A supplier to builders of mobile robots needs a servo motor with planetary gearbox to drive a robot's lift. Builders fit it complete, clamp their coupling on its plain shaft and plug in ready-made cables. The lift must stay up when the power fails, and its height must be known again at switch-on without a reference run. The supplier also sells the motor alone, so motor and gearbox must part with hand tools. Robots work indoors, in dust and splashes, at up to 40 °C.

| Target or limit | Value |
|---|---|
| Rated output | 110 Nm at 100 rpm |
| Peak torque | 176 Nm |
| Motor power | 1,230 W |
| Drive | 240 V; 6.6 A rated, 10.5 A peak; 24 V switched output; serial position port with battery |
| Duty | runs 40% of the time, otherwise holds |
| Holding, power off | 165 Nm at the output |
| Side load | 650 N, 22.5 mm ahead of the mounting face |
| Running life at rated load | 20,000 h |
| Backlash | 15 arcmin at most |
| Length × width × height, with sockets | 360 × 125 × 165 mm at most |
| First 70 mm behind the mounting face | passes a 90 mm hole |
| Mass | 10 kg at most |
| Protection | IP54 |
| Volume | 3,000 a year |
| Works cost | 600 euros at most |

| Interface | Size |
|---|---|
| Mounting face | pilot 60 × 3 mm, four M6 threads on a 70 mm circle |
| Output shaft | 20 mm, ending 40 mm ahead of the face, M6 centre thread |
| Motor alone | flange FF115 (95 mm pilot, 115 mm bolt circle), shaft 19 × 40 mm |
| Cables | two M23 sockets, power and signal |

**Design reasoning**

**What the lift asks of the drive train**

1. **Load cases.** The output gives 110 Nm × 10.47 rad/s = 1,152 W. From 1,230 W at the motor, the gearing may lose about 6%. The worst torque may come from the brake rather than the motor, so every piece between brake and coupling has to stand a brake stop. For the teeth, that and the 20,000 h are still to be worked out.

2. **Two stages, 25:1.** The motor then turns at 2,500 rpm and gives 110 / (25 × 0.94) = 4.7 Nm, or 7.5 Nm at peak. A single 10:1 stage would need 11.3 Nm. At equal diameter the stator stack grows from 55 to 132 mm, one stage saves only 17 mm, and the unit becomes 387 mm long. The limit is 360.

3. **Brake on the motor shaft.** Behind the gearing, 165 / 25 = 6.6 Nm is enough. A bought spring-applied brake of 9 Nm holds 225 Nm at the output. A brake on the output itself would need 25 times the torque, inside the 90 mm hole.

**Gears that fit through a 90 mm hole**

4. **One tooth system for both stages.** Module 0.7 with 24, 36 and 96 teeth gives 1 + 96/24 = 5 per stage. Both stages run in one ring gear of 80 mm outside diameter, so one broach cuts all its teeth. This serves the cost aim. So does leaving the teeth unground: suns and planets are hobbed, case-hardened and vibratory finished, which the 15 arcmin allow only if tooth thickness is held closely.

5. **Three planets, then four.** At rated torque each output pin carries 110 / (4 × 0.021) = 1,310 N. A 14 × 18 × 13 needle cage rated at about 8.1 kN then lasts some 27,000 h at 267 rpm. With three planets it would last about 10,000 h. This assumes equal shares: 10% more on one pin leaves 27,000 / 1.1^(10/3) = 19,650 h. The shares have to be worked out from the pins' position tolerance; the length has room for wider planets and cages.

6. **Pins held at one end.** A second carrier plate would add length and joints. In a brake stop a 14 mm pin carries 2,680 N at 7.05 mm from the carrier: 18.9 Nm / 269 mm³ = 70 MPa, where hardened 100Cr6 stands over 1,000. One plate is enough. The second carrier is one piece with the output shaft. The first floats 0.2 mm each way and carries the second sun.

7. **Ring gear fixed straight to the output flange.** In a brake stop the teeth put 225 − 9 = 216 Nm on the ring and the motor's case adds 9 Nm, so the joint with the flange passes on all 225 Nm. The joint towards the motor carries only those 9 Nm and the motor's weight, so four flush M5 radial screws suffice there. The flange is aluminium for mass. Its 70 mm spigot is shrunk in by 0.08 mm, but friction alone may slip at about 55 Nm. Retaining compound and eight 4 mm dowels on the seam therefore share the load. Should the bond fail, four dowels would press on the aluminium with 1,607 N / (2 × 9 mm) = 89 MPa; eight press with 804 N / (2 × 9 mm) = 45 MPa.

8. **Output bearings.** Two sealed 6005 bearings stand 13.75 mm apart. The 650 N load puts 650 × 40.75 / 13.75 = 1,930 N on the front one. At a rating of about 11.2 kN that is roughly 33,000 h. A spacer 0.17 mm thinner than the retaining ring between the outer rings preloads the pair, which limits tilt on so short a base. Its 400 N or so don't shorten that life: 0.56 × 1,930 + 1.7 × 400 = 1,760 N, less than the radial load alone.

**A motor that comes off**

9. **Clamp hub instead of a pinion on the motor shaft.** The motor keeps its plain 19 mm shaft. A slotted hub with its own 6006 bearing carries the first sun. Its M6 screw is reached through a plugged hole in the adapter. At 14 Nm the screw pulls 11.7 kN. If a quarter is spent on closing the jaws, the grip is 2 × 0.12 × 8,750 N × 9.5 mm = 20 Nm, against 9.

10. **Stator and rotor.** Twelve slots, ten poles, a 58 mm bore and a 0.6 mm gap. The rated shear on the 56.8 mm rotor is 4.7 / (2π × 0.0284² × 0.055) = 17 kPa, moderate for a motor without a fan. At 0.8 Nm/A the winding generates 0.8 / 1.73 × 262 = 121 V at rated speed, well under 240 V.

11. **Cast housing.** A solid block of 108 × 108 × 126 mm weighs 4 kg, and the stator's seat and mouth alone turn over a third of it to chips. A tube with a separate front plate adds a joint between stator and front bearing. At 3,000 a year a permanent mould pays, so the housing is one A356 gravity casting with draft and 1.1 mm of machining stock.

12. **Height known at switch-on.** A resolver loses count of turns when the power is off. A flat encoder board reads a magnet in the shaft end, and its turn counter runs on the drive's battery. It fits under a cover 19 mm deep.

**Leads past the brake**

13. The M23 sockets swivel, so cables can leave forwards, sideways or to the rear. Their leads are finished aside and pass 15 mm windows in the end shield. Phases, brake, encoder and thermistor have keyed plugs under the cover. A ring-shaped board joins the coils in star.

**Making**

- Housing, end shield: A356, gravity die-cast, seats machined. The shield's niches need slides.
- Cover: A380, pressure die-cast, seat turned.
- Laminations: stamped, bonded. Insulators: moulded PA6-GF30.
- Shafts, carriers, hub and ring gear: steel, turned. Ring and first carrier are broached, and bearing journals are ground.
- Suns, planets: 16MnCr5, hobbed, hardened, bores or seats ground.
- Adapter, flange, end rings: 6061-T6, turned and milled.
- Bought: bearings, cages, brake, sockets, magnets, seals, screws, connectors.

**Assembly and service**

1. Wind and impregnate the stator; shrink it into the housing along its pin.
2. Build and balance the rotor. Guide it into the front bearing; fit brake, rear bearing and shield.
3. Plug in phases and brake; fit the encoder, plug in its lead and the thermistor's, and screw on the cover.
4. Shrink the ring gear onto the empty flange; fit bearings, spacer and output shaft.
5. Load and grease both stages (22 g, for life); close with the adapter.
6. Join motor and gearbox with four M8 screws, then tighten the clamp, so that neither located bearing is strained.
7. For service, secure the lift, take the unit out and stand it on its rear cover. Remove the plug and the four screws, free the sealed joint with a tap of a mallet, and turn the gearbox on the motor's pilot until the clamp screw faces its hole. The brake can stay on: it holds the shaft with 9 Nm, and the gearing loses only 0.06 × 4.7 = 0.3 Nm even at rated load. Loosen the clamp and lift the gearbox off.

**Check against the brief**

| Target | Verdict |
|---|---|
| 110 Nm, 100 rpm, 1,230 W | met if the gearing reaches 94%; to be tested |
| 176 Nm peak | 7.5 Nm takes 9.4 A cold but all of the drive's 10.5 A hot, as rated torque takes all 6.6 A. The coils need a few more turns, for which 121 V leaves room; to be tested |
| Duty at 40 °C | about 45 K rise estimated; to be tested. At 85 °C the case burns a hand: it carries a hot-surface label, and the manual tells builders to keep it out of reach |
| Drive and position at switch-on | connections provided; to be tested |
| Holding 165 Nm | met, 225 Nm |
| 650 N side load, 20,000 h | calculated 33,000 h at the bearings; not shown at the needles (27,000 h with equal shares) or the teeth; to be tested |
| Backlash | about 10 arcmin from the teeth, 11 to 15 with needle play. Each 0.01 mm more play per mesh adds 2, so tooth thickness and needle sorts must be toleranced to stay within 15; to be tested |
| Envelope | met: at worst 328 long and 113 wide as the sockets turn, 149 high, against 360 × 125 × 165 |
| 90 mm hole | met: 80 mm for 77.5 mm |
| Mass | met by estimate: 6.2 + 2.8 = 9.0 kg against 10 |
| IP54 | to be tested |
| Interfaces, separate motor | met: the gearbox turns around the braked motor shaft to bring the clamp screw to its hole, so hand tools part them without 24 V |
| 3,000 a year | processes chosen for it |
| Works cost | not costed: quotes must show the 600 euros before release; the shared tooth system, unground teeth and castings serve it |

Trade-offs, with what stays open:

- The unit cannot run at 110 Nm and 100 rpm without pauses; about 200 W of loss would overheat it.
- The gearbox has no separate output seal and relies on its sealed bearings. If splashes pass them, the flange needs room for a shaft seal.
- The ring joint depends on clean bonding. A bad bond must not drop the lift: the eight dowels are there for that, but an unbonded sample still has to stand repeated 225 Nm stops.
- Four M6 screws at 9 kN hold about 150 Nm by friction. That covers rated torque, but at peak torque or in a 225 Nm brake stop the screws may come to bear on their holes. They could then work loose and drop the lift, so the manual prescribes class 12.9 screws on hardened washers, set with thread-locking compound and tightened to 16 kN: 4 × 16,000 N × 0.12 × 0.035 m = 269 Nm. A torque wrench can leave them a quarter lower, at 202 Nm, and the joint may slip: 225 Nm asks 13.4 kN of every screw. The manual must prescribe tightening by angle, proved to keep that force, or the buyer must agree to dowel pins in the face; this is still undecided. Repeated 225 Nm stops must then show that the joint holds, and that its aluminium threads stand the full 16 kN.

The unit's release waits for the 225 Nm stops on both joints, the ring's and the mounting screws', and for the other sums, changes and tests named above.

design.py (build123d, millimetres) builds the pieces and their assembly, and ends with product, the parts list, where each made piece names the folder of its shop programs. Its other words: bodies: what moves as one, the first standing still; joins: how the copies of a body hold; joints: a tree, each at 0 in the pose drawn; stops: copies that meet at the end of a range; couples: gears, screws, belts and cables; cables: drawn only; order: each copy with the way it comes from, and how far; show: about six seconds of the product at work; stands: false if it is held, hung or bolted down; mounted: what a wall, door or bench holds; planet: wheels on a carrier; part_of: the larger machine; in_place: wound, tied or threaded where it sits; yearly: how many are made in a year; spec: the ratings, loads, sizes and flows of such a product; drives: what moves each axis; tools: tool points with their payload; tolerances: datums, sizes and fits that matter, by piece. Part 1 of 3:

FILE: design.py
"""Servo gearmotor for a robot's lift axis: a braked 108 mm servo motor on a two-stage 80 mm planetary gearbox, 25:1."""
import math

from build123d import *


# Stations named _X lie ahead of the motor's flange face, those named _DEPTH behind it.
# An outline is a list of (diameter, z); a third number breaks that corner: + a chamfer, - a radius.

# ---------------------------------------------------------------- fits
LEAD_IN = 0.5
EDGE = 0.3
PRESS, PIN_2_PRESS = 0.03, 0.04  # interference of press fits, and of the output pins; pins and noses are ground to IT5, the pins' holes fine-bored to IT6
DOWEL_PRESS = 0.02  # holes for dowel pins in aluminium are reamed this much under size
SHRINK, ROTOR_SHRINK, STATOR_SHRINK = 0.08, 0.05, 0.1  # interference of pieces that are put on hot
K5, K7 = 0.01, 0.01  # bearing journals are this much over size, the seats of located outer rings this much under
SLIP, SPIGOT_PLAY = 0.04, 0.1  # play of pilots, and of the cover on its spigot
SHIELD_PLAY = 0.03  # of the shield's spigot in the housing, js6 in JS7: it centres the rear bearing, and the rotor with it
STOCK, COVER_STOCK = 1.1, 0.5  # machining stock on the castings
CLEARANCE = {3: 3.4, 4: 4.5, 5: 5.5, 6: 6.6, 8: 9}
PITCH = {2.5: 0.45, 3: 0.5, 4: 0.7, 5: 0.8, 6: 1, 8: 1.25}
CAP_HEAD = {3: (5.5, 2.5), 4: (7, 3), 6: (10, 5), 8: (13, 6)}  # ISO 4762: head, key
B6005, B6006, B6203, B6205 = (25, 47, 12), (30, 55, 13), (17, 40, 12), (25, 52, 15)  # bore, outside, width
SHAFT_CLIP = {20: (19, 1.2, 2.6), 25: (23.9, 1.2, 3), 30: (28.6, 1.5, 3.5)}  # DIN 471: groove, thickness, width
BORE_CLIP = {40: (42.5, 1.75, 3.9), 47: (49.5, 1.75, 4.4), 52: (55, 2, 4.7), 55: (58, 2, 5)}  # DIN 472
CLIP_PLAY = 0.1
BEARING_SEAL, SEAL_RECESS = 1, 0.4
RACE, BALL_PLAY = 0.52, 0.03  # a race's radius over the ball's diameter; the balls are drawn this far off it
CORD, GLAND_WIDTH, GLAND_DEPTH = 1.5, 2, 1.15  # O-rings

# ---------------------------------------------------------------- motor housing
FRAME = 108
AXIS_Z = FRAME / 2
HOUSING_LENGTH = 123
FLANGE_THICK, FLANGE_CORNER_D = 10, 140
FLAT_WIDTH, FLAT_EDGE_R, RECESS_R = 62, 3, 10
BARREL_D, BARREL_DEPTH, BARREL_NOSE_R = 105, 40, 2.5
LONG_DRAFT, DRAFT, CORE_DRAFT, ROOT_R = 0.5, 1, 2, 1.6
PILOT_D, PILOT_HEIGHT, MOTOR_PCD, MOTOR_BOLT = 95, 3, 115, 8  # IEC 60072 flange FF115
PILOT_INSIDE_D, FRONT_WALL = 86, 4
FRONT_RIBS, RIB = 8, 3
FRONT_BOSS_D, FRONT_BOSS_DEPTH, FRONT_SHOULDER_D = 61, 30, 45
SEAL_WIDTH, SEAL_DEPTH, FRONT_BEARING_DEPTH = 7, 0.5, 11
STATOR_D, STACK_DEPTH, MOUTH_D, STOP_PAD_R = 96, 43, 96.5, 44.5
FLANGE_EDGE_START = FLAT_WIDTH / 2 + 1  # the flange's rear edges are broken from here to the corners
SHIELD_SCREWS = [(x, y) for x in (-49, 49) for y in (-16, 16)]
SHIELD_SCREW_GRIP = 30

# ---------------------------------------------------------------- end shield and cover
SHIELD_LENGTH, SHIELD_EAR = 35, 4.5
SHIELD_TOP_WIDTH, SHIELD_SIDE_WIDTH = 61, 43
NICHE_BACK, NICHE_FLOOR, NICHE_LENGTH, NICHE_R = 43.5, 25, 17.5, 0.8  # cast by slides, with square ends and a blend along the floor
SPIGOT_LENGTH, SHIELD_ROOM_D = 6, 89
WALL_Z, SHIELD_WALL = 22, 4
REAR_SPIGOT_D, REAR_SPIGOT_LENGTH, REAR_ROOM_D = 94, 5, 86
REAR_BOSS_D, REAR_BOSS_Z, REAR_MOUTH_D = 49, 39, 44
BRAKE_RECESS = 2.5  # centres the brake
WINDOW_D, WINDOW_R = 15, 35  # each window passes a finished lead with its plug
WINDOWS = SIGNAL_ANGLE, POWER_ANGLE, STATOR_ANGLE, BRAKE_ANGLE = 67, 113, 229, 308
POST_D, POST_R, POST_ANGLE, POST_Z = 8, 26.5, 90, 43
EARTH_R, EARTH_ANGLE, EARTH_BOSS = 34, 15, 4
PRY_WIDTH, PRY_REACH, PRY_DEPTH, PRY_R, PRY_X = 8, 4.5, 1.5, 2.5, -14  # notches for a blade under the cover's lip, behind the power socket and underneath
SHIELD_END = SHIELD_LENGTH + REAR_SPIGOT_LENGTH
COVER_DEPTH = HOUSING_LENGTH + SHIELD_LENGTH
COVER_HEIGHT, COVER_LIP, COVER_EDGE_R, COVER_DRAFT = 19, 2.5, 2.8, 3
COVER_ROOF = 2.5
COVER_D, COVER_ACROSS, COVER_RIB_WIDTH = 103, 105, 39
COVER_SCREWS = [(x, y) for x in (-26, 26) for y in (-49.8, 49.8)]
COVER_SINK_D = 6.72  # ISO 10642 M3

# ---------------------------------------------------------------- M23 sockets
SOCKET_Z, SOCKET_Y, SOCKET_HOLE_D, SOCKET_SCREW_PITCH = 14, 15.5, 15, 19.8
SOCKET_FOOT, SOCKET_PLATE, SOCKET_BLOCK, SOCKET_NECK_D = 25.7, 3, 11, 23.9
SOCKET_AXIS, SOCKET_BODY_D, SOCKET_TOP, SOCKET_CREST = 27.5, 25.5, 40.5, 11
SOCKET_NOSE, SOCKET_BODY_END, SOCKET_COLLAR_END, SOCKET_MOUTH = -15, 18.5, 23, 39.5
SOCKET_THREAD_D, SOCKET_THREAD_START, SOCKET_THREAD_TURNS = 23, 26, 10  # M23 x 1; its turns are rings
SOCKET_BORE, SOCKET_ROOM_D, SOCKET_THROAT = 20, 17, 12
SWIVEL_D, SWIVEL_BEAD_D, SWIVEL_Z, SWIVEL_BEAD, SWIVEL_PLAY = 19, 20.5, 4, 1.5, 0.1  # the neck's seat in the foot
SWIVEL_RANGE = (-13, 215)  # outward from the output's direction; at each end the hood meets its neighbour
HOOD_PAD, HOOD_PAD_X = (6, 7), 11
INSERT_KEY = (2, 1.2)
INSERT_START, INSERT_END, PIN_START = 16, 28, 13
POWER_PIN_D, POWER_PIN_END, SIGNAL_PIN_D, SIGNAL_PIN_END, FOOT_RING = 2, 38, 1, 33, 17
HOOD_SEAM = [(-12, 0), (12, 0), (12, 15), (-7, 30), (-12, 30)]
HOOD_SCREW_X, HOOD_SCREW_Z = -10, 38.8
POWER_PINS = [(0, 0)] + [(6, 72 * k) for k in range(5)]  # radius, angle
SIGNAL_PINS = [(0, 0)] + [(3.3, 90 + 72 * k) for k in range(5)] + [(6.6, 90 + 360 * k / 11) for k in range(11)]
LABEL, LABEL_DEPTH, LABEL_FILM = (51, 25), 74, 0.1
WARNING_SIDE, WARNING_DEPTH, WARNING_Y = 32, 18, 2

# ---------------------------------------------------------------- stator
SLOTS, SHEET, LAMINATIONS = 12, 0.5, 110
STACK = SHEET * LAMINATIONS
STATOR_BORE, TOOTH, SHOE_R, SLOT_R, SLOT_MOUTH, SLOT_LIP_R = 58, 8.5, 31.5, 41.8, 3, 30.2
STATOR_TURN = 180 / SLOTS  # a tooth stands at the bottom, with the key notch behind it
NOTCH_WIDTH, NOTCH_DEPTH, NOTCH_ANGLE = 4.1, 2.3, 270 - STATOR_TURN
STATOR_PIN, STATOR_PIN_DEPTH = (4, 8), STACK_DEPTH + STACK - 7  # clocks the stack as it enters, and holds its torque when the housing is hot
PAPER, LINER_PLAY = 0.25, 0.15  # slot liners
LINER = PAPER + LINER_PLAY
WEDGE_WING, WEDGE_OVERHANG = 0.8, 6  # the share of the liner's fold that a wing covers, and how far the wedge runs on between the end turns
COIL_IN_R, COIL_OUT_R, COIL_GAP = 32.1, 41.2, 1.1  # two gaps make the winding needle's lane
INSULATOR_D, INSULATOR_WALL, INSULATOR_POST = 87.5, 9, 11.5
INSULATOR_BAR = 3  # the liners stand out as far: the creepage from coil to core, of which 250 V needs 2.5
TAB, TAB_HEIGHT = [(29.2, 5.6), (30.2, 5.6), (SHOE_R, TOOTH / 2)], 7
PEG_D, PEG_HEIGHT, PEG_HOLE_D, PEG_R, PEG_ANGLES = 1.6, 2.5, 1.8, INSULATOR_D / 2 - 0.6, (15, 135, 195)  # unevenly set, so the winding board fits one way only
BOARD = 1.6
THERMISTOR_R, THERMISTOR_ANGLE, THERMISTOR_HOLE_D = 39, 45, 2
WINDING_BOARD_D, WINDING_BOARD_BORE = 92, 61
WINDING_BOARD_DEPTH = STACK_DEPTH + STACK + INSULATOR_POST
COIL_PAD_R, COIL_HOLE_D, PHASE_PAD_R, PHASE_HOLE_D = 33.5, 1.3, 40.8, 1.9
PHASE_ANGLES = [STATOR_ANGLE - STATOR_TURN + 12 * k for k in (-1, 0, 1)]

# ---------------------------------------------------------------- rotor
POLES, AIR_GAP, SLEEVE, MAGNET, MAGNET_WIDTH = 10, 0.6, 0.3, 3.5, 13.6
GLUE_LINE, SLEEVE_PLAY, MAGNET_PLAY = 0.1, 0.15, 0.2  # under the magnets, over them, and at their ends and across their pockets
ROTOR_D = STATOR_BORE - 2 * (AIR_GAP + SLEEVE)
MAGNET_D = ROTOR_D - 2 * SLEEVE_PLAY
MAGNET_BORE = MAGNET_D - 2 * MAGNET
YOKE_D, YOKE_BORE = MAGNET_BORE - 2 * GLUE_LINE, 28
END_RING, FINGER, BALANCE_HOLE_D, BALANCE_R = 4, 2.5, 5, 21
MOTOR_SHAFT_D, MOTOR_SHAFT_LENGTH = 19, 40  # IEC 60072
COLLAR_D, NECK_D, HUB_SEAT_D, HUB_DEPTH = 32, 24, 20, 116
KEY, KEY_LENGTH, KEYWAY_DEPTH, HUB_KEYWAY = 6, 12, 3.5, 2.8  # DIN 6885
BRAKE_HUB_FLATS, BRAKE_HUB_TURNED, BRAKE_HUB_LENGTH, BRAKE_HUB_LEAD = 30, 33.5, 15, 2.5
KEY_DEPTH = HUB_DEPTH + BRAKE_HUB_LENGTH / 2
REAR_BEARING_DEPTH = HOUSING_LENGTH + WALL_Z
SHAFT_END_DEPTH = REAR_BEARING_DEPTH + B6203[2] + 1
WAVE_SPRING = (32, 39.5, 1.5)  # bore, outside, fitted height

# ---------------------------------------------------------------- brake and encoder
BRAKE_D, BRAKE_BORE, BRAKE_BODY, BRAKE_SCREW_R = 76, 38, 19, 35
BRAKE_COIL, BRAKE_GAP, ARMATURE, BRAKE_DISC, BRAKE_DISC_D, BRAKE_PLATE = (52, 63, 14), 0.2, 3.8, 4, 62, 3
BRAKE_SPACER_D = 5
LUG, LUG_REACH, EARTH_WASHER = 0.8, 13, (4.3, 8, 0.5)
ENCODER_TURN = SIGNAL_ANGLE - 90
ENCODER_D, ENCODER_DEPTH = 62, HOUSING_LENGTH + POST_Z
SENSOR, SENSOR_GAP = 1.1, 1.2  # the chip hangs under the board, its die 1.6 from the magnet: 43 mT cold and 38 hot, where it needs 35 to 70
HOLDER_D, HOLDER_SHANK, SENSOR_MAGNET = 13, (6, 8), (8, 3)
HOLDER_HEAD = ENCODER_DEPTH - SENSOR - SENSOR_GAP - SHAFT_END_DEPTH

# ---------------------------------------------------------------- latching connectors (header, plug, how deep the plug goes in)
ENCODER_CONNECTOR = ((13.25, 4.1, 4.25), (11.25, 5.7, 3), 3.1)  # JST GH, 8 ways
THERMISTOR_CONNECTOR = ((5.75, 4.1, 4.25), (3.75, 5.7, 3), 3.1)  # JST GH, 2 ways
PHASE_CONNECTOR, PHASE_PITCH = ((10.5, 17, 5.6), (9.3, 14, 4.4), 6.2), 3
BRAKE_CONNECTOR, BRAKE_PITCH = ((6, 9, 4.6), (4.8, 8, 3.4), 3.5), 2
HEADER_FLOOR, BARB, BARB_LENGTH = 0.6, 0.35, 1.5
# where their mouths lie: radius, angle and, on the shield's wall, how far on along the tangent
ENCODER_MOUTH, THERMISTOR_MOUTH, PHASE_MOUTH, BRAKE_MOUTH = (20, SIGNAL_ANGLE), (24, 28), (33.5, 165, 2), (35, 277, 0)

# ---------------------------------------------------------------- gearbox outside
ADAPTER, ADAPTER_LENGTH, ADAPTER_CORNER, ADAPTER_EDGE = 100, 32, 5, 0.6
GEAR_D, RING_END_X, FACE_X = 80, 95.5, 109.5
RADIAL_SCREW_X, RADIAL_SINK_D, RADIAL_HEAD_D = 38.5, 10.2, 9.3
RADIAL_HEAD_R = (GEAR_D - RADIAL_SINK_D + RADIAL_HEAD_D) / 2
OUTPUT_PILOT_D, OUTPUT_PILOT_HEIGHT, OUTPUT_PCD, OUTPUT_BOLT, OUTPUT_THREAD = 60, 3, 70, 6, 10
OUTPUT_D, OUTPUT_LENGTH, OUTPUT_SHOULDER_X = 20, 40, 114.5
CENTRE_THREAD, CENTRE_DEPTH, CENTRE_CONE_D = 6, 16, 9.6  # DIN 332-D M6
TIP_X = FACE_X + OUTPUT_LENGTH
MOTOR_WASHER, MOTOR_BOLT_LENGTH = (8.1, 12.7, 2), 22  # DIN 7980
RADIAL_SCREW = (5, 12)

# ---------------------------------------------------------------- gearbox inside
MODULE, PRESSURE_ANGLE, BACKLASH = 0.7, 20, 0.025  # every tooth is this much thin: with the needles' play, about 11 arcmin at the output
SUN_TEETH, PLANET_TEETH, RING_TEETH = 24, 36, 96
STAGE = 1 + RING_TEETH / SUN_TEETH
ORBIT = MODULE * (SUN_TEETH + PLANET_TEETH) / 2
PLANETS_1, PLANETS_2 = (90, 210, 330), (0, 90, 180, 270)
SUN_D, PLANET_D, RING_BORE = MODULE * (SUN_TEETH + 2), MODULE * (PLANET_TEETH + 2), 65.9
FACE_1, FACE_2, CARRIER_1, CARRIER_2, CARRIER_1_D, CARRIER_2_D = 10, 13, 5, 10.5, 60, 65
PIN_1_D, BORE_1, PIN_2_D, BORE_2 = 10, 13.01, 14, 18.01  # races of K10x13 and K14x18 cages: h5 and G6
NEEDLES, NEEDLE_PLAY = 16, 0.03  # the needles are drawn this much thinner
WASHER_1_D, WASHER_2_D, WASHER, END_WASHER = 16, 20, 0.5, 1  # DIN 988; the washer on a pin's free end is thicker than all the float, so it cannot slip off
END_PLAY, FLOAT = 0.1, 0.2  # of a planet between its washers, and of the input carrier each way
GREASE_GAP = 0.3
SUN_SPLINE_D, SUN_HOLE_D = 17.2, 5
SUPPORT_WASHER = (25, 35, 0.5)  # DIN 988; it also backs the output pins
BEARING_RECESS = 1.5
PRELOAD = 0.085  # each output bearing's inner ring is drawn in this far: on their press fits, the pair stands back to back under about 400 N
SPACER = (B6005[0] + 0.1, 31, BORE_CLIP[47][1] - 2 * PRELOAD)  # the middle one of thicknesses ground in steps of 0.02, picked for the pair's gauged end play
OUTER_BEARING_X = FACE_X + OUTPUT_PILOT_HEIGHT - BEARING_RECESS - B6005[2]
OUTPUT_CLIP_X = OUTER_BEARING_X - BORE_CLIP[47][1]
INNER_BEARING_X = OUTPUT_CLIP_X - B6005[2]
JOURNAL_CLIP_X = OUTER_BEARING_X + B6005[2] - PRELOAD
CARRIER_2_X = INNER_BEARING_X + PRELOAD - SUPPORT_WASHER[2] - CARRIER_2
PLANET_2_X = CARRIER_2_X - WASHER - END_PLAY / 2 - FACE_2
PIN_2_X = PLANET_2_X - END_PLAY / 2 - END_WASHER
CARRIER_1_X = PIN_2_X - FLOAT - CARRIER_1
PLANET_1_X = CARRIER_1_X - WASHER - END_PLAY / 2 - FACE_1
PIN_1_X = PLANET_1_X - END_PLAY / 2 - END_WASHER
TEETH_X, TEETH_END_X = PLANET_1_X - 0.3, CARRIER_2_X
DISC, DISC_BORE, DISC_D, DISC_SEAT_D = 0.5, 26, 59.4, 60
DISC_X = PIN_1_X - FLOAT - DISC
SPIGOT_D, SPIGOT_END_X, FLANGE_SPIGOT = 70, TEETH_X - 0.3, 10
RELIEF_D, RELIEF_WIDTH, RELIEF_DEPTH = 59, 3, 14  # parts the spigot from the bearing seat, so that the ring's shrink does not close the seat
DOWELS, DOWEL_TURN, DOWEL_D, DOWEL_LENGTH = 8, 22.5, 4, 16  # round keys on the seam, half in the spigot: the hot ring only opens away from them; turned clear of the flange's threads
DOWEL_GROOVE_D, DOWEL_GROOVE = DOWEL_D + SLIP, FLANGE_SPIGOT + 0.5  # retaining compound fills the play
SUN_1_X, SUN_1, SUN_2 = PLANET_1_X - 1, FACE_1 + 1, CARRIER_2_X - 2 * FLOAT - CARRIER_1_X
PIN_1, PIN_2 = CARRIER_1_X + CARRIER_1 - PIN_1_X, CARRIER_2_X + CARRIER_2 - PIN_2_X  # pressed in flush
INPUT_BEARING_X, CLAMP_ROOM_D, INPUT_SHOULDER_D = 22.5, 60, 48
CLAMP_X, CLAMP_D, CLAMP_LENGTH, CLAMP_NECK_D = 3.5, 46, 16, 35
CLAMP_SCREW_X, CLAMP_SCREW_R, CLAMP_SEAT, CLAMP_SLIT, CLAMP_CUT_X = 9.75, 14.5, 6, 1.5, 17.5
CLAMP_BOLT, CLAMP_SPOT_D = (6, 20), 10.5
CLAMP_CUT_PAST = 6  # the cross cut runs this far past the axis, so that the jaws close on a quarter of the screw's force
CLAMP_FLAT, CLAMP_FLAT_ANGLE = 18.8, 254  # from the axis, on the collar's heavy side
HUB_JOURNAL_END_X, HUB_NECK_D, HUB_NOSE_D, HUB_FLOOR_X = 39, 24, 10, MOTOR_SHAFT_LENGTH + 0.5
ACCESS_THREAD, ACCESS_PLUG, ACCESS_TAPPED = 8, 8, 11

# ---------------------------------------------------------------- turned outlines
FRONT_SEAT_END = FRONT_BEARING_DEPTH + B6205[2]
HOUSING_PILOT = [(PILOT_D - SLIP, -PILOT_HEIGHT, LEAD_IN), (PILOT_D - SLIP, 0), (FLANGE_CORNER_D, 0, LEAD_IN), (FLANGE_CORNER_D, FLANGE_THICK + 1)]
HOUSING_SEAT = [(B6205[1] - K7, -PILOT_HEIGHT, 1), (B6205[1] - K7, FRONT_SEAT_END), (FRONT_SHOULDER_D, FRONT_SEAT_END), (FRONT_SHOULDER_D, FRONT_BOSS_DEPTH + 1)]
HOUSING_BORE = [(2 * STOP_PAD_R - 3, STACK_DEPTH), (STATOR_D, STACK_DEPTH), (STATOR_D, STACK_DEPTH + STACK + 1), (MOUTH_D, STACK_DEPTH + STACK + 3), (MOUTH_D, HOUSING_LENGTH, 0.8)]
SHIELD_SPIGOT = [(MOUTH_D - SHIELD_PLAY, -SPIGOT_LENGTH, 0.8), (MOUTH_D - SHIELD_PLAY, 0)]
SHIELD_REAR_SPIGOT = [(REAR_SPIGOT_D - SPIGOT_PLAY, SHIELD_LENGTH), (REAR_SPIGOT_D - SPIGOT_PLAY, SHIELD_END, LEAD_IN), (REAR_ROOM_D - 2, SHIELD_END), (REAR_ROOM_D - 2, POST_Z)]
SHIELD_SEATS = [(BRAKE_D + 0.2, WALL_Z - BRAKE_RECESS, 1), (BRAKE_D + 0.2, WALL_Z), (B6203[1], WALL_Z, 1), (B6203[1], REAR_BOSS_Z, LEAD_IN), (REAR_MOUTH_D, REAR_BOSS_Z), (REAR_MOUTH_D, POST_Z)]
COVER_SEAT = [(REAR_SPIGOT_D, 0, 1), (REAR_SPIGOT_D, REAR_SPIGOT_LENGTH + 1), (REAR_SPIGOT_D - 3, REAR_SPIGOT_LENGTH + 2.5)]
MOTOR_SHAFT = [(MOTOR_SHAFT_D, -MOTOR_SHAFT_LENGTH, LEAD_IN), (MOTOR_SHAFT_D, 0, -0.8), (B6205[0] + K5, 0, 1), (B6205[0] + K5, FRONT_SEAT_END),
               (COLLAR_D, FRONT_SEAT_END, EDGE), (COLLAR_D, STACK_DEPTH - END_RING, EDGE), (YOKE_BORE + ROTOR_SHRINK, STACK_DEPTH - END_RING),
               (YOKE_BORE + ROTOR_SHRINK, STACK_DEPTH + STACK + END_RING + 1, 1), (NECK_D, STACK_DEPTH + STACK + END_RING + 1), (NECK_D, HUB_DEPTH, EDGE),
               (HUB_SEAT_D + PRESS, HUB_DEPTH), (HUB_SEAT_D + PRESS, REAR_BEARING_DEPTH, EDGE), (B6203[0] + K5, REAR_BEARING_DEPTH), (B6203[0] + K5, SHAFT_END_DEPTH, LEAD_IN)]
END_RING_OUTSIDE = [(ROTOR_D - SLIP, 0, 1), (ROTOR_D - SLIP, END_RING + FINGER, EDGE)]
END_RING_INSIDE = [(YOKE_BORE, 0, LEAD_IN), (YOKE_BORE, END_RING, LEAD_IN), (MAGNET_BORE, END_RING), (MAGNET_BORE, END_RING + FINGER, EDGE)]
BRAKE_HUB = [(BRAKE_HUB_TURNED, 0, 1), (BRAKE_HUB_TURNED, BRAKE_HUB_LENGTH, BRAKE_HUB_LEAD)]  # the lead-in runs below the flats
HOLDER = [(HOLDER_SHANK[0] - SLIP, -HOLDER_SHANK[1], LEAD_IN), (HOLDER_SHANK[0] - SLIP, 0), (HOLDER_D, 0, EDGE), (HOLDER_D, HOLDER_HEAD, EDGE)]
HOLDER_POCKET = [(SENSOR_MAGNET[0] + 0.1, HOLDER_HEAD - SENSOR_MAGNET[1]), (SENSOR_MAGNET[0] + 0.1, HOLDER_HEAD, EDGE)]
INPUT_SEAT_END = INPUT_BEARING_X + B6006[2]
ADAPTER_SPIGOT = [(SPIGOT_D - SLIP, ADAPTER_LENGTH), (SPIGOT_D - SLIP, SPIGOT_END_X, LEAD_IN)]
ADAPTER_BORE = [(PILOT_D, 0, LEAD_IN), (PILOT_D, PILOT_HEIGHT + 0.5), (CLAMP_ROOM_D, PILOT_HEIGHT + 0.5, LEAD_IN), (CLAMP_ROOM_D, CLAMP_CUT_X), (B6006[1] - K7, CLAMP_CUT_X, LEAD_IN),
                (B6006[1] - K7, INPUT_SEAT_END), (INPUT_SHOULDER_D, INPUT_SEAT_END), (INPUT_SHOULDER_D, SPIGOT_END_X)]
DISC_SEAT = [(INPUT_SHOULDER_D - 4, DISC_X), (DISC_SEAT_D, DISC_X), (DISC_SEAT_D, SPIGOT_END_X)]
HUB = [(CLAMP_D, CLAMP_X, LEAD_IN), (CLAMP_D, CLAMP_X + CLAMP_LENGTH, LEAD_IN), (CLAMP_NECK_D, CLAMP_X + CLAMP_LENGTH), (CLAMP_NECK_D, INPUT_BEARING_X, EDGE),
       (B6006[0] + K5, INPUT_BEARING_X), (B6006[0] + K5, HUB_JOURNAL_END_X, LEAD_IN), (HUB_NECK_D, HUB_JOURNAL_END_X), (HUB_NECK_D, SUN_1_X, LEAD_IN),
       (HUB_NOSE_D + PRESS, SUN_1_X), (HUB_NOSE_D + PRESS, SUN_1_X + SUN_1 - 0.5, LEAD_IN)]
HUB_BORE = [(MOTOR_SHAFT_D + 0.02, CLAMP_X, 0.8), (MOTOR_SHAFT_D + 0.02, HUB_FLOOR_X)]
RING_LENGTH = RING_END_X - ADAPTER_LENGTH
RING_TEETH_Z = (TEETH_X - ADAPTER_LENGTH, TEETH_END_X - ADAPTER_LENGTH)
RING_INSIDE = [(SPIGOT_D, 0, LEAD_IN), (SPIGOT_D, RING_TEETH_Z[0]), (RING_BORE, RING_TEETH_Z[0]), (RING_BORE, RING_TEETH_Z[1]), (SPIGOT_D, RING_TEETH_Z[1]), (SPIGOT_D, RING_LENGTH, LEAD_IN)]
FLANGE_LENGTH = FACE_X - RING_END_X
FLANGE_OUTSIDE = [(SPIGOT_D + SHRINK, -FLANGE_SPIGOT, 1), (SPIGOT_D + SHRINK, 0), (GEAR_D, 0, EDGE), (GEAR_D, FLANGE_LENGTH, LEAD_IN),
                  (OUTPUT_PILOT_D, FLANGE_LENGTH), (OUTPUT_PILOT_D, FLANGE_LENGTH + OUTPUT_PILOT_HEIGHT, LEAD_IN)]
FLANGE_BORE = [(B6005[1] - K7, -FLANGE_SPIGOT, LEAD_IN), (B6005[1] - K7, FLANGE_LENGTH + OUTPUT_PILOT_HEIGHT, EDGE)]
OUTPUT_SHAFT_END = TIP_X - CARRIER_2_X
OUTPUT_SHAFT = [(CARRIER_2_D, 0, LEAD_IN), (CARRIER_2_D, CARRIER_2, LEAD_IN), (B6005[0] + K5, CARRIER_2), (B6005[0] + K5, OUTPUT_SHOULDER_X - CARRIER_2_X, EDGE),
                (OUTPUT_D, OUTPUT_SHOULDER_X - CARRIER_2_X, -0.8), (OUTPUT_D, OUTPUT_SHAFT_END, 1)]
OUTPUT_SUN = [(SUN_SPLINE_D + PRESS, 0, EDGE), (SUN_SPLINE_D + PRESS, CARRIER_1), (SUN_D, CARRIER_1), (SUN_D, SUN_2, EDGE)]

# grooves (diameter of the floor, z where it starts, width)
MOTOR_SHAFT_GROOVE = (SHAFT_CLIP[25][0], FRONT_BEARING_DEPTH - SHAFT_CLIP[25][1] - CLIP_PLAY, SHAFT_CLIP[25][1] + CLIP_PLAY)
BRAKE_HUB_GROOVE = (SHAFT_CLIP[20][0], HUB_DEPTH + BRAKE_HUB_LENGTH, SHAFT_CLIP[20][1] + CLIP_PLAY)
SHIELD_GLAND = (MOUTH_D - 2 * GLAND_DEPTH, -4, GLAND_WIDTH)
COVER_GLAND = (REAR_SPIGOT_D - 2 * GLAND_DEPTH, SHIELD_LENGTH + 1.5, GLAND_WIDTH)
BEARING_GLAND = (B6203[1] + 2 * GLAND_DEPTH, WALL_Z + 3, GLAND_WIDTH)  # keeps the floating outer ring from creeping
REAR_CLIP_Z = WALL_Z + B6203[2] + WAVE_SPRING[2]
SHIELD_GROOVE = (BORE_CLIP[40][0], REAR_CLIP_Z - CLIP_PLAY, BORE_CLIP[40][1] + CLIP_PLAY)
HOUSING_GROOVE = (BORE_CLIP[52][0], FRONT_BEARING_DEPTH - BORE_CLIP[52][1] - CLIP_PLAY, BORE_CLIP[52][1] + CLIP_PLAY)
ADAPTER_GROOVE = (BORE_CLIP[55][0], INPUT_BEARING_X - BORE_CLIP[55][1] - CLIP_PLAY, BORE_CLIP[55][1] + CLIP_PLAY)
HUB_GROOVE = (SHAFT_CLIP[30][0], INPUT_SEAT_END, SHAFT_CLIP[30][1] + CLIP_PLAY)
FLANGE_GROOVE = (BORE_CLIP[47][0], OUTPUT_CLIP_X - RING_END_X - CLIP_PLAY / 2, BORE_CLIP[47][1] + CLIP_PLAY)
OUTPUT_GROOVE = (SHAFT_CLIP[25][0], JOURNAL_CLIP_X - CLIP_PLAY - CARRIER_2_X, SHAFT_CLIP[25][1] + CLIP_PLAY)

# blind tapped holes (thread, length of the thread)
SHIELD_SCREW_HOLE, COVER_SCREW_HOLE, SOCKET_SCREW_HOLE, POST_HOLE, MOTOR_BOLT_HOLE = (4, 11.5), (3, 6.5), (3, 6), (3, 7.5), (MOTOR_BOLT, 16)

UP = (Align.CENTER, Align.CENTER, Align.MIN)
DOWN = (Align.CENTER, Align.CENTER, Align.MAX)
CUT = Mode.SUBTRACT


# ---------------------------------------------------------------- sketches
def lean(length, angle):
    return length * math.tan(math.radians(angle))


def polar(radius, angle):
    return radius * math.cos(math.radians(angle)), radius * math.sin(math.radians(angle))


def plain(d, length, edge=0.0):
    """The outline of a plain cylinder or bore from z = 0."""
    return [(d, 0, edge), (d, length, edge)]


def section(outside, inside=None):
    """The half section between two outlines, to be revolved about Z; without an inner one it reaches the axis."""
    points = [*outside, *reversed(inside or [(0, outside[0][1]), (0, outside[-1][1])])]
    with BuildSketch(Plane.XZ) as half:
        Polygon(*[(d / 2, z) for d, z, *_ in points], align=None)
        for d, z, *edge in points:
            if any(edge):
                corner = half.vertices().sort_by_distance((d / 2, z, 0))[0]
                (chamfer if edge[0] > 0 else fillet)(corner, abs(edge[0]))
    return half.sketch


def beyond(outline, face, d=200):
    """What a turning tool takes away outside an outline whose first or last point lies on the end face."""
    low, high = outline[0], outline[-1]
    run = [(0, low[1] - 3), (0, low[1]), *outline] if face == low[1] else [*outline, (0, high[1]), (0, high[1] + 3)]
    return section([(d, run[0][1]), (d, run[-1][1])], run)


def bored(outline):
    """What a boring tool takes away inside an outline; a broken first or last corner opens onto an end face."""
    low, high = outline[0], outline[-1]
    start = [(low[0] + 4, low[1] - 2), (low[0] + 4, low[1])] if len(low) > 2 else []
    end = [(high[0] + 4, high[1]), (high[0] + 4, high[1] + 2)] if len(high) > 2 else []
    return section([*start, *outline, *end])


def groove(floor, z, width, towards):
    return section([(floor, z), (floor, z + width)], [(towards, z), (towards, z + width)])


def tap_drill(thread):
    return round(thread - PITCH[thread] + 0.01, 1)


def drilled_depth(thread, length):
    return length + 1.5 * PITCH[thread] + 0.2


def tapped(thread, length):
    """A blind tapped hole from z = 0 downward, with the drill's run-on."""
    core, deep = tap_drill(thread), drilled_depth(thread, length)
    with BuildPart() as hole:
        revolve(section([(0, -deep - 0.3 * core), (core, -deep), (core, -length), (thread, -length), (thread, 0)], [(0, 0)]), Axis.Z)
    return hole.part


def cast_boss(d, root, top, edge=0.0):
    """The half section of a round boss with draft, which stands with a fillet on the face at z = root."""
    foot, sunk = d + 2 * lean(abs(top - root), CORE_DRAFT), root - math.copysign(0.5, top - root)
    run = [(foot + 3 * ROOT_R, sunk), (foot + 3 * ROOT_R, root), (foot, root, -ROOT_R), (d, top, edge)]
    return section(run if top > root else run[::-1])


def frame_outline(across, top, side, barrel_d, root_r, edge_r, z):
    """The motor's cross-section: four flats, with the barrel showing in the corners between them."""
    with BuildSketch(Plane.XY.offset(z)) as outline:
        Rectangle(top, across)
        Rectangle(across, side)
        if barrel_d:
            Circle(barrel_d / 2)
        corners = [v for v in outline.vertices() if min(abs(v.X), abs(v.Y)) > 1]
        outer = [v for v in corners if max(abs(v.X), abs(v.Y)) > across / 2 - 0.01]
        roots = [Vector(v) for v in corners if v not in outer]
        fillet(outer, edge_r)
        fillet([outline.vertices().sort_by_distance(p)[0] for p in roots], root_r)
    return outline.sketch


def flank(teeth, thick, r0, r1, count=3):
    """Points (radius, angle from the tooth's middle) up an involute flank; thick is added to the tooth at its pitch circle."""
    pressure, pitch_r = math.radians(PRESSURE_ANGLE), MODULE * teeth / 2
    base = pitch_r * math.cos(pressure)
    involute = lambda a: math.tan(a) - a
    half = (math.pi * MODULE / 2 + thick) / (2 * pitch_r) + involute(pressure)
    radii = [max(r0, base) + (r1 - max(r0, base)) * k / (count - 1) for k in range(count)]
    return [(r, math.degrees(half - involute(math.acos(min(base / r, 1))))) for r in radii]


def toothed(teeth, thick, root_d, tip_d, foot=0.3 * MODULE):
    """A spur wheel's outline with a tooth on +X; the roots are rounded from the foot of each flank."""
    side, step = flank(teeth, thick, root_d / 2 + foot, tip_d / 2), 360 / teeth
    with BuildSketch() as wheel:
        with BuildLine():
            for k in range(teeth):
                rising, falling = [polar(r, k * step - a) for r, a in side], [polar(r, k * step + a) for r, a in reversed(side)]
                ThreePointArc(*rising)
                ThreePointArc(rising[-1], polar(tip_d / 2, k * step), falling[0])
                ThreePointArc(*falling)
                ThreePointArc(falling[-1], polar(root_d / 2, (k + 0.5) * step), polar(side[0][0], (k + 1) * step - side[0][1]))
        make_face()
    return wheel.sketch


def spur(teeth, thick=-BACKLASH):
    """Hobbed teeth, drawn a little past their tips: the turned blank gives the outside diameter."""
    return toothed(teeth, thick, MODULE * (teeth - 2.5), MODULE * (teeth + 2.2))


RING_BROACH = (RING_TEETH, BACKLASH, RING_BORE - 0.3, MODULE * (RING_TEETH + 2.5), 0.05)
SUN_BROACH = (SUN_TEETH, -BACKLASH, MODULE * (SUN_TEETH - 1.5) - 0.3, SUN_SPLINE_D, 0.05)


def ring_teeth():
    """The gaps of the ring gear, with one of its teeth on +X."""
    return Rot(0, 0, 180 / RING_TEETH) * toothed(*RING_BROACH)


def slot_points(inset=0.0):
    """One side of the stator slot that lies on +X, from under the tooth's shoe to the middle of its floor."""
    half = 180 / SLOTS
    along, across = Vector(polar(1, half)), Vector(polar(1, half - 90))
    wall = [along * r + across * (TOOTH / 2 + inset) for r in (SHOE_R + inset, SLOT_R - inset)]
    return [(SLOT_LIP_R + 1.3 * inset, SLOT_MOUTH / 2), *[(p.X, p.Y) for p in wall], ((SLOT_R - inset) / along.X, 0)]


def mirrored(side):
    return [*side, *[(x, -y) for x, y in reversed(side) if y]]


SLOT = mirrored([(STATOR_BORE / 2 - 1, SLOT_MOUTH / 2), *slot_points()])


# ---------------------------------------------------------------- motor castings: +Z points to the rear
STATOR_PIN_HOLE = Plane((0, -FRAME / 2, STATOR_PIN_DEPTH), z_dir=(0, -1, 0))


def housing_casting():
    body = HOUSING_LENGTH + STOCK - FLANGE_THICK
    across = FRAME + 2 * (STOCK + lean(body, LONG_DRAFT))
    core_d = STATOR_D - 2 * STOCK - 2 * lean(STACK + STACK_DEPTH - FLANGE_THICK, LONG_DRAFT)
    floor = FLANGE_THICK - FRONT_WALL
    with BuildPart() as casting:
        # four flats with recessed corners, and the barrel that shows in them as ribs
        extrude(frame_outline(across, FLAT_WIDTH, FLAT_WIDTH, 0, RECESS_R, FLAT_EDGE_R, FLANGE_THICK), body, taper=LONG_DRAFT)
        rear_d = BARREL_D - lean(body, LONG_DRAFT)
        revolve(section([(BARREL_D - 16, BARREL_DEPTH - 1), (BARREL_D + 0.5, BARREL_DEPTH, -BARREL_NOSE_R), (rear_d, HOUSING_LENGTH + STOCK)]), Axis.Z)
        fillet(casting.edges(Select.NEW).filter_by_position(Axis.Z, 0, HOUSING_LENGTH), ROOT_R)
        # flange and pilot
        with BuildSketch(Plane.XY.offset(FLANGE_THICK)):
            Rectangle(across, across)
            Circle(FLANGE_CORNER_D / 2 + 2 * STOCK, mode=Mode.INTERSECT)
        extrude(amount=-FLANGE_THICK - STOCK, taper=1.5)
        revolve(cast_boss(PILOT_D + 2 * STOCK, -STOCK, -PILOT_HEIGHT - STOCK), Axis.Z)
        # room for the stator, with four pads to stop it
        with BuildPart(mode=CUT):
            revolve(section([(core_d, FLANGE_THICK, -3), (core_d + 2 * lean(body, LONG_DRAFT), HOUSING_LENGTH + STOCK)]), Axis.Z)
            for k in range(4):
                with BuildSketch(Plane.XZ.rotated((0, 0, 45 + 90 * k))):
                    Polygon((STOP_PAD_R, 0), (FRAME, 0), (FRAME, STACK_DEPTH + STOCK), (STOP_PAD_R + lean(STACK_DEPTH, DRAFT), STACK_DEPTH + STOCK), align=None)
                extrude(amount=STATOR_D / 4, both=True, mode=CUT)
        # the bearing boss, and ribbed pockets between it and the pilot
        revolve(cast_boss(FRONT_BOSS_D - 1, FLANGE_THICK, FRONT_BOSS_DEPTH, -2), Axis.Z)
        with BuildPart(mode=CUT) as pockets:
            with BuildSketch(Plane.XY.offset(-PILOT_HEIGHT - STOCK)):
                Circle(PILOT_INSIDE_D / 2)
                Circle(FRONT_BOSS_D / 2, mode=CUT)
                with PolarLocations(0, FRONT_RIBS // 2, 180 / FRONT_RIBS, 180):
                    Rectangle(PILOT_D, RIB, mode=CUT)
                fillet(vertices(), 2 * ROOT_R)
            extrude(amount=floor + PILOT_HEIGHT + STOCK, taper=CORE_DRAFT)
            fillet(pockets.edges().group_by(Axis.Z)[-1], ROOT_R)
        seat_d = B6205[1] - 2 * STOCK
        revolve(section([(seat_d, -PILOT_HEIGHT - STOCK), (seat_d - 1, FRONT_SEAT_END - STOCK, -1), (FRONT_SHOULDER_D - 2 * STOCK - 0.5, FRONT_SEAT_END - STOCK), (FRONT_SHOULDER_D - 2 * STOCK, FRONT_BOSS_DEPTH)]), Axis.Z, mode=CUT)
    return casting.part


def make_housing():
    with BuildPart() as housing:
        add(housing_casting())
        Box(FRAME, FRAME, 2 * HOUSING_LENGTH, mode=Mode.INTERSECT)
        revolve(beyond(HOUSING_PILOT, -PILOT_HEIGHT), Axis.Z, mode=CUT)
        # the milled sides' edges are broken: at the flange's face, at the rear face and behind the flange's corners
        for k in range(4):
            for z, start, end in ((0, -FRAME / 2, FRAME / 2), (HOUSING_LENGTH, -FRAME / 2, FRAME / 2), (FLANGE_THICK, FLANGE_EDGE_START, FRAME / 2), (FLANGE_THICK, -FRAME / 2, -FLANGE_EDGE_START)):
                with BuildSketch(Plane.XZ.rotated((0, 0, 90 * k)).offset(start)):
                    with Locations((FRAME / 2, z)):
                        RegularPolygon(EDGE, 4)
                extrude(amount=end - start, mode=CUT)
        revolve(bored(HOUSING_SEAT), Axis.Z, mode=CUT)
        revolve(groove(*HOUSING_GROOVE, 0), Axis.Z, mode=CUT)
        revolve(bored(HOUSING_BORE), Axis.Z, mode=CUT)
        with Locations(Plane.YX), PolarLocations(MOTOR_PCD / 2, 4, 45):
            CounterSinkHole(CLEARANCE[MOTOR_BOLT] / 2, CLEARANCE[MOTOR_BOLT] / 2 + EDGE, FLANGE_THICK, 90)
        with Locations([(x, y, HOUSING_LENGTH) for x, y in SHIELD_SCREWS]):
            add(tapped(*SHIELD_SCREW_HOLE), mode=CUT)
        with Locations(STATOR_PIN_HOLE):
            CounterSinkHole((STATOR_PIN[0] - DOWEL_PRESS) / 2, STATOR_PIN[0] / 2 + EDGE, STATOR_PIN[1], 90)
    return housing.part


def niche(side, up):
    """The room of the slide that casts one of the four niches; it draws out along up * Y."""
    with BuildPart() as room:
        with BuildSketch(Plane((side * FRAME / 2, up * NICHE_FLOOR, SHIELD_EAR + NICHE_LENGTH / 2), (1, 0, 0), (0, up, 0))):
            Rectangle(FRAME - 2 * NICHE_BACK, NICHE_LENGTH)
        extrude(amount=FRAME, taper=-CORE_DRAFT)
        fillet(room.edges().sort_by_distance((side * NICHE_BACK, up * NICHE_FLOOR, SHIELD_EAR + NICHE_LENGTH / 2))[0], NICHE_R)
    return room.part


def shield_casting():
    across = FRAME + 2 * (STOCK + lean(SHIELD_LENGTH, DRAFT))
    back = WALL_Z + SHIELD_WALL
    with BuildPart() as casting:
        extrude(frame_outline(across, SHIELD_TOP_WIDTH, SHIELD_SIDE_WIDTH, FRAME + 0.6, 1.5, 1.5, -STOCK), SHIELD_LENGTH + 2 * STOCK, taper=DRAFT)
        # ears that match the housing's flats
        with BuildSketch(Plane.XY.offset(-STOCK)):
            RectangleRounded(across, SHIELD_TOP_WIDTH, 1.5)
        extrude(amount=SHIELD_EAR + STOCK, taper=DRAFT)
        add([niche(side, up) for side in (-1, 1) for up in (-1, 1)], mode=CUT)  # one behind each ear
        revolve(cast_boss(MOUTH_D + 2 * STOCK, -STOCK, -SPIGOT_LENGTH - STOCK), Axis.Z)
        revolve(cast_boss(REAR_SPIGOT_D + 2 * STOCK, SHIELD_LENGTH + STOCK, SHIELD_END + STOCK), Axis.Z)
        # rooms for the brake and the encoder
        revolve(section([(SHIELD_ROOM_D + 1, -SPIGOT_LENGTH - STOCK), (SHIELD_ROOM_D - 0.5, WALL_Z - BRAKE_RECESS, -ROOT_R),
                         (BRAKE_D - 2 * STOCK, WALL_Z - BRAKE_RECESS), (BRAKE_D - 3 * STOCK, WALL_Z - STOCK)]), Axis.Z, mode=CUT)
        revolve(section([(REAR_ROOM_D, back, -ROOT_R), (REAR_ROOM_D + 1, SHIELD_END + STOCK)]), Axis.Z, mode=CUT)
        # bearing boss, board posts and earth boss
        revolve(cast_boss(REAR_BOSS_D, back, REAR_BOSS_Z + STOCK), Axis.Z)
        with BuildSketch(Plane.XY.offset(back)):
            with PolarLocations(POST_R, 3, POST_ANGLE):
                Circle(POST_D / 2 + 0.5)
        extrude(amount=POST_Z + STOCK - back, taper=CORE_DRAFT)
        with BuildSketch(Plane.XY.offset(back)):
            with Locations(polar(EARTH_R, EARTH_ANGLE)):
                Circle(5)
        extrude(amount=EARTH_BOSS, taper=CORE_DRAFT)
        revolve(section([(B6203[1] - 3 * STOCK, WALL_Z - STOCK), (B6203[1] - 2 * STOCK, REAR_BOSS_Z + STOCK)]), Axis.Z, mode=CUT)
    return casting.part


def socket_places():
    """Where the two sockets stand on the shield, each with +X toward the output and +Z up: signal, power."""
    return [Plane((side * SOCKET_Y, FRAME / 2, SOCKET_Z), (0, 0, -1), (0, 1, 0)).location for side in (1, -1)]


def socket_screw_places():
    return [place * corner for place in socket_places() for corner in GridLocations(SOCKET_SCREW_PITCH, SOCKET_SCREW_PITCH, 2, 2).local_locations]

def make_shield():
    with BuildPart() as shield:
        add(shield_casting())
        Box(FRAME, FRAME, 3 * SHIELD_END, mode=Mode.INTERSECT)
        revolve(beyond(SHIELD_SPIGOT, -SPIGOT_LENGTH), Axis.Z, mode=CUT)
        revolve(beyond(SHIELD_REAR_SPIGOT, POST_Z), Axis.Z, mode=CUT)
        revolve(groove(*SHIELD_GLAND, FRAME), Axis.Z, mode=CUT)
        revolve(groove(*COVER_GLAND, FRAME), Axis.Z, mode=CUT)
        revolve(bored(SHIELD_SEATS), Axis.Z, mode=CUT)
        revolve(groove(*SHIELD_GROOVE, 0), Axis.Z, mode=CUT)
        revolve(groove(*BEARING_GLAND, 0), Axis.Z, mode=CUT)
        with BuildSketch(Plane.XY.offset(SHIELD_LENGTH)):
            with Locations([(side * PRY_X, side * FRAME / 2) for side in (-1, 1)]):
                RectangleRounded(PRY_WIDTH, 2 * PRY_REACH, PRY_R)
        extrude(amount=-PRY_DEPTH, mode=CUT)
        with Locations([(x, y, SHIELD_LENGTH) for x, y in SHIELD_SCREWS]):
            CounterBoreHole(CLEARANCE[4] / 2, CAP_HEAD[4][0] / 2 + 0.2, SHIELD_LENGTH - SHIELD_SCREW_GRIP, SHIELD_LENGTH)
        with Locations([(x, y, SHIELD_LENGTH) for x, y in COVER_SCREWS]):
            add(tapped(*COVER_SCREW_HOLE), mode=CUT)
        with Locations((0, 0, POST_Z)), PolarLocations(POST_R, 3, POST_ANGLE):
            add(tapped(*POST_HOLE), mode=CUT)
        with Locations((0, 0, WALL_Z)):
            with PolarLocations(BRAKE_SCREW_R, 3, POST_ANGLE):
                Hole(CLEARANCE[4] / 2)
            with Locations([polar(WINDOW_R, a) for a in WINDOWS]):
                Hole(WINDOW_D / 2)
            with Locations(polar(EARTH_R, EARTH_ANGLE)):
                Hole(4 / 2)
        with Locations(socket_places()):
            Cylinder(SOCKET_HOLE_D / 2, 20, align=DOWN, mode=CUT)
        with Locations(socket_screw_places()):
            add(tapped(*SOCKET_SCREW_HOLE), mode=CUT)
    return shield.part


def cover_casting():
    with BuildPart() as casting:
        extrude(frame_outline(COVER_ACROSS, COVER_RIB_WIDTH, COVER_RIB_WIDTH, COVER_D, 0.8, 3.8, COVER_LIP), COVER_HEIGHT - COVER_LIP, taper=COVER_DRAFT)
        fillet(casting.edges().group_by(Axis.Z)[-1], COVER_EDGE_R)
        extrude(frame_outline(FRAME, SHIELD_TOP_WIDTH - 0.8, SHIELD_SIDE_WIDTH - 0.8, FRAME - 0.4, 1.5, 1.5, -COVER_STOCK), COVER_LIP + COVER_STOCK, taper=CORE_DRAFT)
        revolve(section([(REAR_SPIGOT_D - 2 * COVER_STOCK, -COVER_STOCK), (REAR_SPIGOT_D - 4 * COVER_STOCK, COVER_HEIGHT - COVER_ROOF, -2)]), Axis.Z, mode=CUT)
    return casting.part


def make_cover():
    with BuildPart() as cover:
        add(cover_casting())
        split(bisect_by=Plane.XY)
        revolve(bored(COVER_SEAT), Axis.Z, mode=CUT)
        with Locations([(x, y, COVER_LIP) for x, y in COVER_SCREWS]):
            CounterSinkHole(CLEARANCE[3] / 2, COVER_SINK_D / 2, COVER_LIP, 90)
    return cover.part


# ---------------------------------------------------------------- stator
def make_lamination():
    with BuildPart() as lamination:
        with BuildSketch():
            Circle((STATOR_D + STATOR_SHRINK) / 2)
            Circle(STATOR_BORE / 2, mode=CUT)
            with PolarLocations(0, SLOTS):
                Polygon(*SLOT, align=None, mode=CUT)
            with PolarLocations(STATOR_D / 2, 1, NOTCH_ANGLE):
                Rectangle(2 * NOTCH_DEPTH, NOTCH_WIDTH, mode=CUT)
        extrude(amount=SHEET)
    return lamination.part


def make_slot_liner():
    """Folded over the shoes; it runs on through both insulators, along their bars and tabs."""
    with BuildPart() as liner:
        with BuildSketch(Plane.XY.offset(-INSULATOR_BAR)):
            Polygon(*mirrored(slot_points(LINER_PLAY)), align=None)
            Polygon(*mirrored([(SLOT_LIP_R, 1), *slot_points(LINER)]), align=None, mode=CUT)
        extrude(amount=STACK + 2 * INSULATOR_BAR)
    return liner.part


def make_slot_wedge():
    """A paper folded to a T: its wings close the slot's mouth, and its blade stands between the two coils."""
    lip, corner, _, floor = map(Vector, slot_points(LINER))
    tip = lip + (corner - lip) * WEDGE_WING
    with BuildPart() as wedge:
        with BuildSketch(Plane.XY.offset(-WEDGE_OVERHANG)):
            Polygon(*mirrored([(lip.X, lip.Y), (tip.X, tip.Y), (tip.X + PAPER, tip.Y), (lip.X + PAPER, lip.Y), (lip.X + PAPER, PAPER), (floor.X - 0.1, PAPER)]), align=None)
        extrude(amount=STACK + 2 * WEDGE_OVERHANG, dir=(0, 0, 1))
    return wedge.part


def make_insulator():
    """Covers the teeth at one end of the stack and holds the coils' end turns between its wall and its tabs."""
    with BuildPart() as insulator:
        with BuildSketch():
            Circle(INSULATOR_D / 2 + 1)
            RegularPolygon(SLOT_R, SLOTS, major_radius=False, mode=CUT)
            with PolarLocations((SHOE_R + SLOT_R) / 2, SLOTS, 180 / SLOTS):
                Rectangle(SLOT_R - SHOE_R + 1, TOOTH)
        extrude(amount=INSULATOR_BAR)
        revolve(section([(INSULATOR_D + 2, 0), (INSULATOR_D + 1.7, INSULATOR_WALL)], [(INSULATOR_D - 0.6, 0), (INSULATOR_D - 0.3, INSULATOR_WALL)]), Axis.Z)
        with BuildSketch():
            with PolarLocations(0, SLOTS, 180 / SLOTS):
                Polygon(*reversed(mirrored(TAB)), align=None)
        extrude(amount=TAB_HEIGHT, taper=DRAFT)
        # posts for the winding board, three of them with a peg
        with BuildSketch():
            with PolarLocations(PEG_R, SLOTS // 2, 180 / SLOTS):
                Rectangle(2.2, 5)
        extrude(amount=INSULATOR_POST, taper=DRAFT)
        with Locations([(*polar(PEG_R, a), INSULATOR_POST) for a in PEG_ANGLES]):
            Cone(PEG_D / 2, PEG_D / 2 - EDGE, PEG_HEIGHT, align=UP)
    return insulator.part


def make_coil():
    """The winding of the tooth on +X; it fills half of each slot, so it builds up toward the yoke."""
    width, length = TOOTH + 2 * LINER, STACK + 2 * INSULATOR_BAR
    with BuildPart() as coil:
        for r in (COIL_IN_R, COIL_OUT_R):
            build = lean(r, 180 / SLOTS) - COIL_GAP - width / 2
            with BuildSketch(Plane.YZ.offset(r)):
                with Locations((0, STACK / 2)):
                    RectangleRounded(width + 2 * build, length + 2 * build, build)
        loft()
        with Locations((0, 0, STACK / 2)):
            Box(STATOR_D, width, length, mode=CUT)
    return coil.part


def make_thermistor():
    with BuildPart() as thermistor:
        Box(5, 3, 1.5, align=UP)
    return thermistor.part


def make_winding_board():
    with BuildPart() as board:
        with BuildSketch():
            Circle(WINDING_BOARD_D / 2)
            Circle(WINDING_BOARD_BORE / 2, mode=CUT)
            with PolarLocations(COIL_PAD_R, SLOTS, 180 / SLOTS):
                Circle(COIL_HOLE_D / 2, mode=CUT)
            with Locations([polar(PHASE_PAD_R, a) for a in PHASE_ANGLES]):
                Circle(PHASE_HOLE_D / 2, mode=CUT)
            with Locations(polar(THERMISTOR_R, THERMISTOR_ANGLE)):
                Circle(THERMISTOR_HOLE_D / 2, mode=CUT)
            with Locations([polar(PEG_R, a) for a in PEG_ANGLES]):
                Circle(PEG_HOLE_D / 2, mode=CUT)
        extrude(amount=BOARD)
    return board.part


# ---------------------------------------------------------------- rotor
KEYWAY = Plane((0, HUB_SEAT_D / 2 - KEYWAY_DEPTH, KEY_DEPTH), (0, 0, 1), (0, 1, 0))


def make_motor_shaft():
    with BuildPart() as shaft:
        revolve(section(MOTOR_SHAFT), Axis.Z)
        for clip in (MOTOR_SHAFT_GROOVE, BRAKE_HUB_GROOVE):
            revolve(groove(*clip, COLLAR_D), Axis.Z, mode=CUT)
        with BuildSketch(KEYWAY):
            SlotOverall(KEY_LENGTH, KEY)
        extrude(amount=KEY, mode=CUT)
        with Locations((0, 0, SHAFT_END_DEPTH)):
            CounterSinkHole(HOLDER_SHANK[0] / 2, HOLDER_SHANK[0] / 2 + LEAD_IN, HOLDER_SHANK[1] + 2, 90)
    return shaft.part


def make_yoke():
    with BuildPart() as yoke:
        revolve(section(plain(YOKE_D, STACK, EDGE), plain(YOKE_BORE, STACK, LEAD_IN)), Axis.Z)
    return yoke.part


def make_end_ring():
    """Its rim reaches over the yoke, and the fingers left between its pockets space the magnets."""
    with BuildPart() as ring:
        revolve(section(END_RING_OUTSIDE, END_RING_INSIDE), Axis.Z)
        with Locations((0, 0, END_RING)), PolarLocations(MAGNET_BORE / 2, POLES):
            Box(3 * MAGNET, MAGNET_WIDTH + MAGNET_PLAY, FINGER, align=UP, mode=CUT)
        with PolarLocations(BALANCE_R, POLES):
            Cylinder(BALANCE_HOLE_D / 2, END_RING, align=UP, mode=CUT)
    return ring.part


def make_magnet():
    with BuildPart() as magnet:
        with BuildSketch():
            Circle(MAGNET_D / 2)
            Circle(MAGNET_BORE / 2, mode=CUT)
            Rectangle(MAGNET_D, MAGNET_WIDTH, align=(Align.MIN, Align.CENTER), mode=Mode.INTERSECT)
        extrude(amount=STACK - 2 * MAGNET_PLAY)
    return magnet.part


def make_brake_hub():
    with BuildPart() as hub:
        with BuildSketch():
            RegularPolygon(BRAKE_HUB_FLATS / 2, 6, major_radius=False)
        extrude(amount=BRAKE_HUB_LENGTH)
        revolve(section(BRAKE_HUB, plain(HUB_SEAT_D, BRAKE_HUB_LENGTH, LEAD_IN)), Axis.Z, mode=Mode.INTERSECT)
        Box(HUB_SEAT_D / 2 + HUB_KEYWAY, KEY, BRAKE_HUB_LENGTH, align=(Align.MIN, Align.CENTER, Align.MIN), mode=CUT)
    return hub.part


def make_key():
    with BuildPart() as key:
        with BuildSketch():
            SlotOverall(KEY_LENGTH, KEY)
        extrude(amount=KEY)
    return key.part


def make_magnet_holder():
    with BuildPart() as holder:
        revolve(section(HOLDER), Axis.Z)
        revolve(bored(HOLDER_POCKET), Axis.Z, mode=CUT)
    return holder.part


# ---------------------------------------------------------------- brake: z = 0 is its mounting face, +Z the output
ARMATURE_Z = BRAKE_BODY + BRAKE_GAP
BRAKE_DISC_Z = ARMATURE_Z + ARMATURE
BRAKE_PLATE_Z = BRAKE_DISC_Z + BRAKE_DISC + BRAKE_GAP / 2


def make_brake_body():
    with BuildPart() as body:
        revolve(section(plain(BRAKE_D, BRAKE_BODY, LEAD_IN), plain(BRAKE_BORE + 4, BRAKE_BODY)), Axis.Z)
        revolve(groove(BRAKE_COIL[1], BRAKE_BODY - BRAKE_COIL[2], BRAKE_COIL[2], BRAKE_COIL[0]), Axis.Z, mode=CUT)
        with Locations(Plane.YX), PolarLocations(BRAKE_SCREW_R, 3):
            add(tapped(4, 8), mode=CUT)
    return body.part


def make_brake_armature():
    with BuildPart() as armature:
        with BuildSketch():
            Circle(BRAKE_D / 2)
            Circle(BRAKE_BORE / 2, mode=CUT)
            with PolarLocations(BRAKE_SCREW_R, 3, 30):
                Circle(BRAKE_SPACER_D / 2 + 0.1, mode=CUT)
        extrude(amount=ARMATURE - BRAKE_GAP / 2)
    return armature.part


def make_brake_plate():
    with BuildPart() as plate:
        revolve(section(plain(BRAKE_D, BRAKE_PLATE, EDGE), plain(BRAKE_BORE, BRAKE_PLATE)), Axis.Z)
        with PolarLocations(BRAKE_SCREW_R, 3, 30):
            Cylinder(BRAKE_SPACER_D / 2, BRAKE_PLATE_Z - BRAKE_BODY, align=DOWN)
    return plate.part
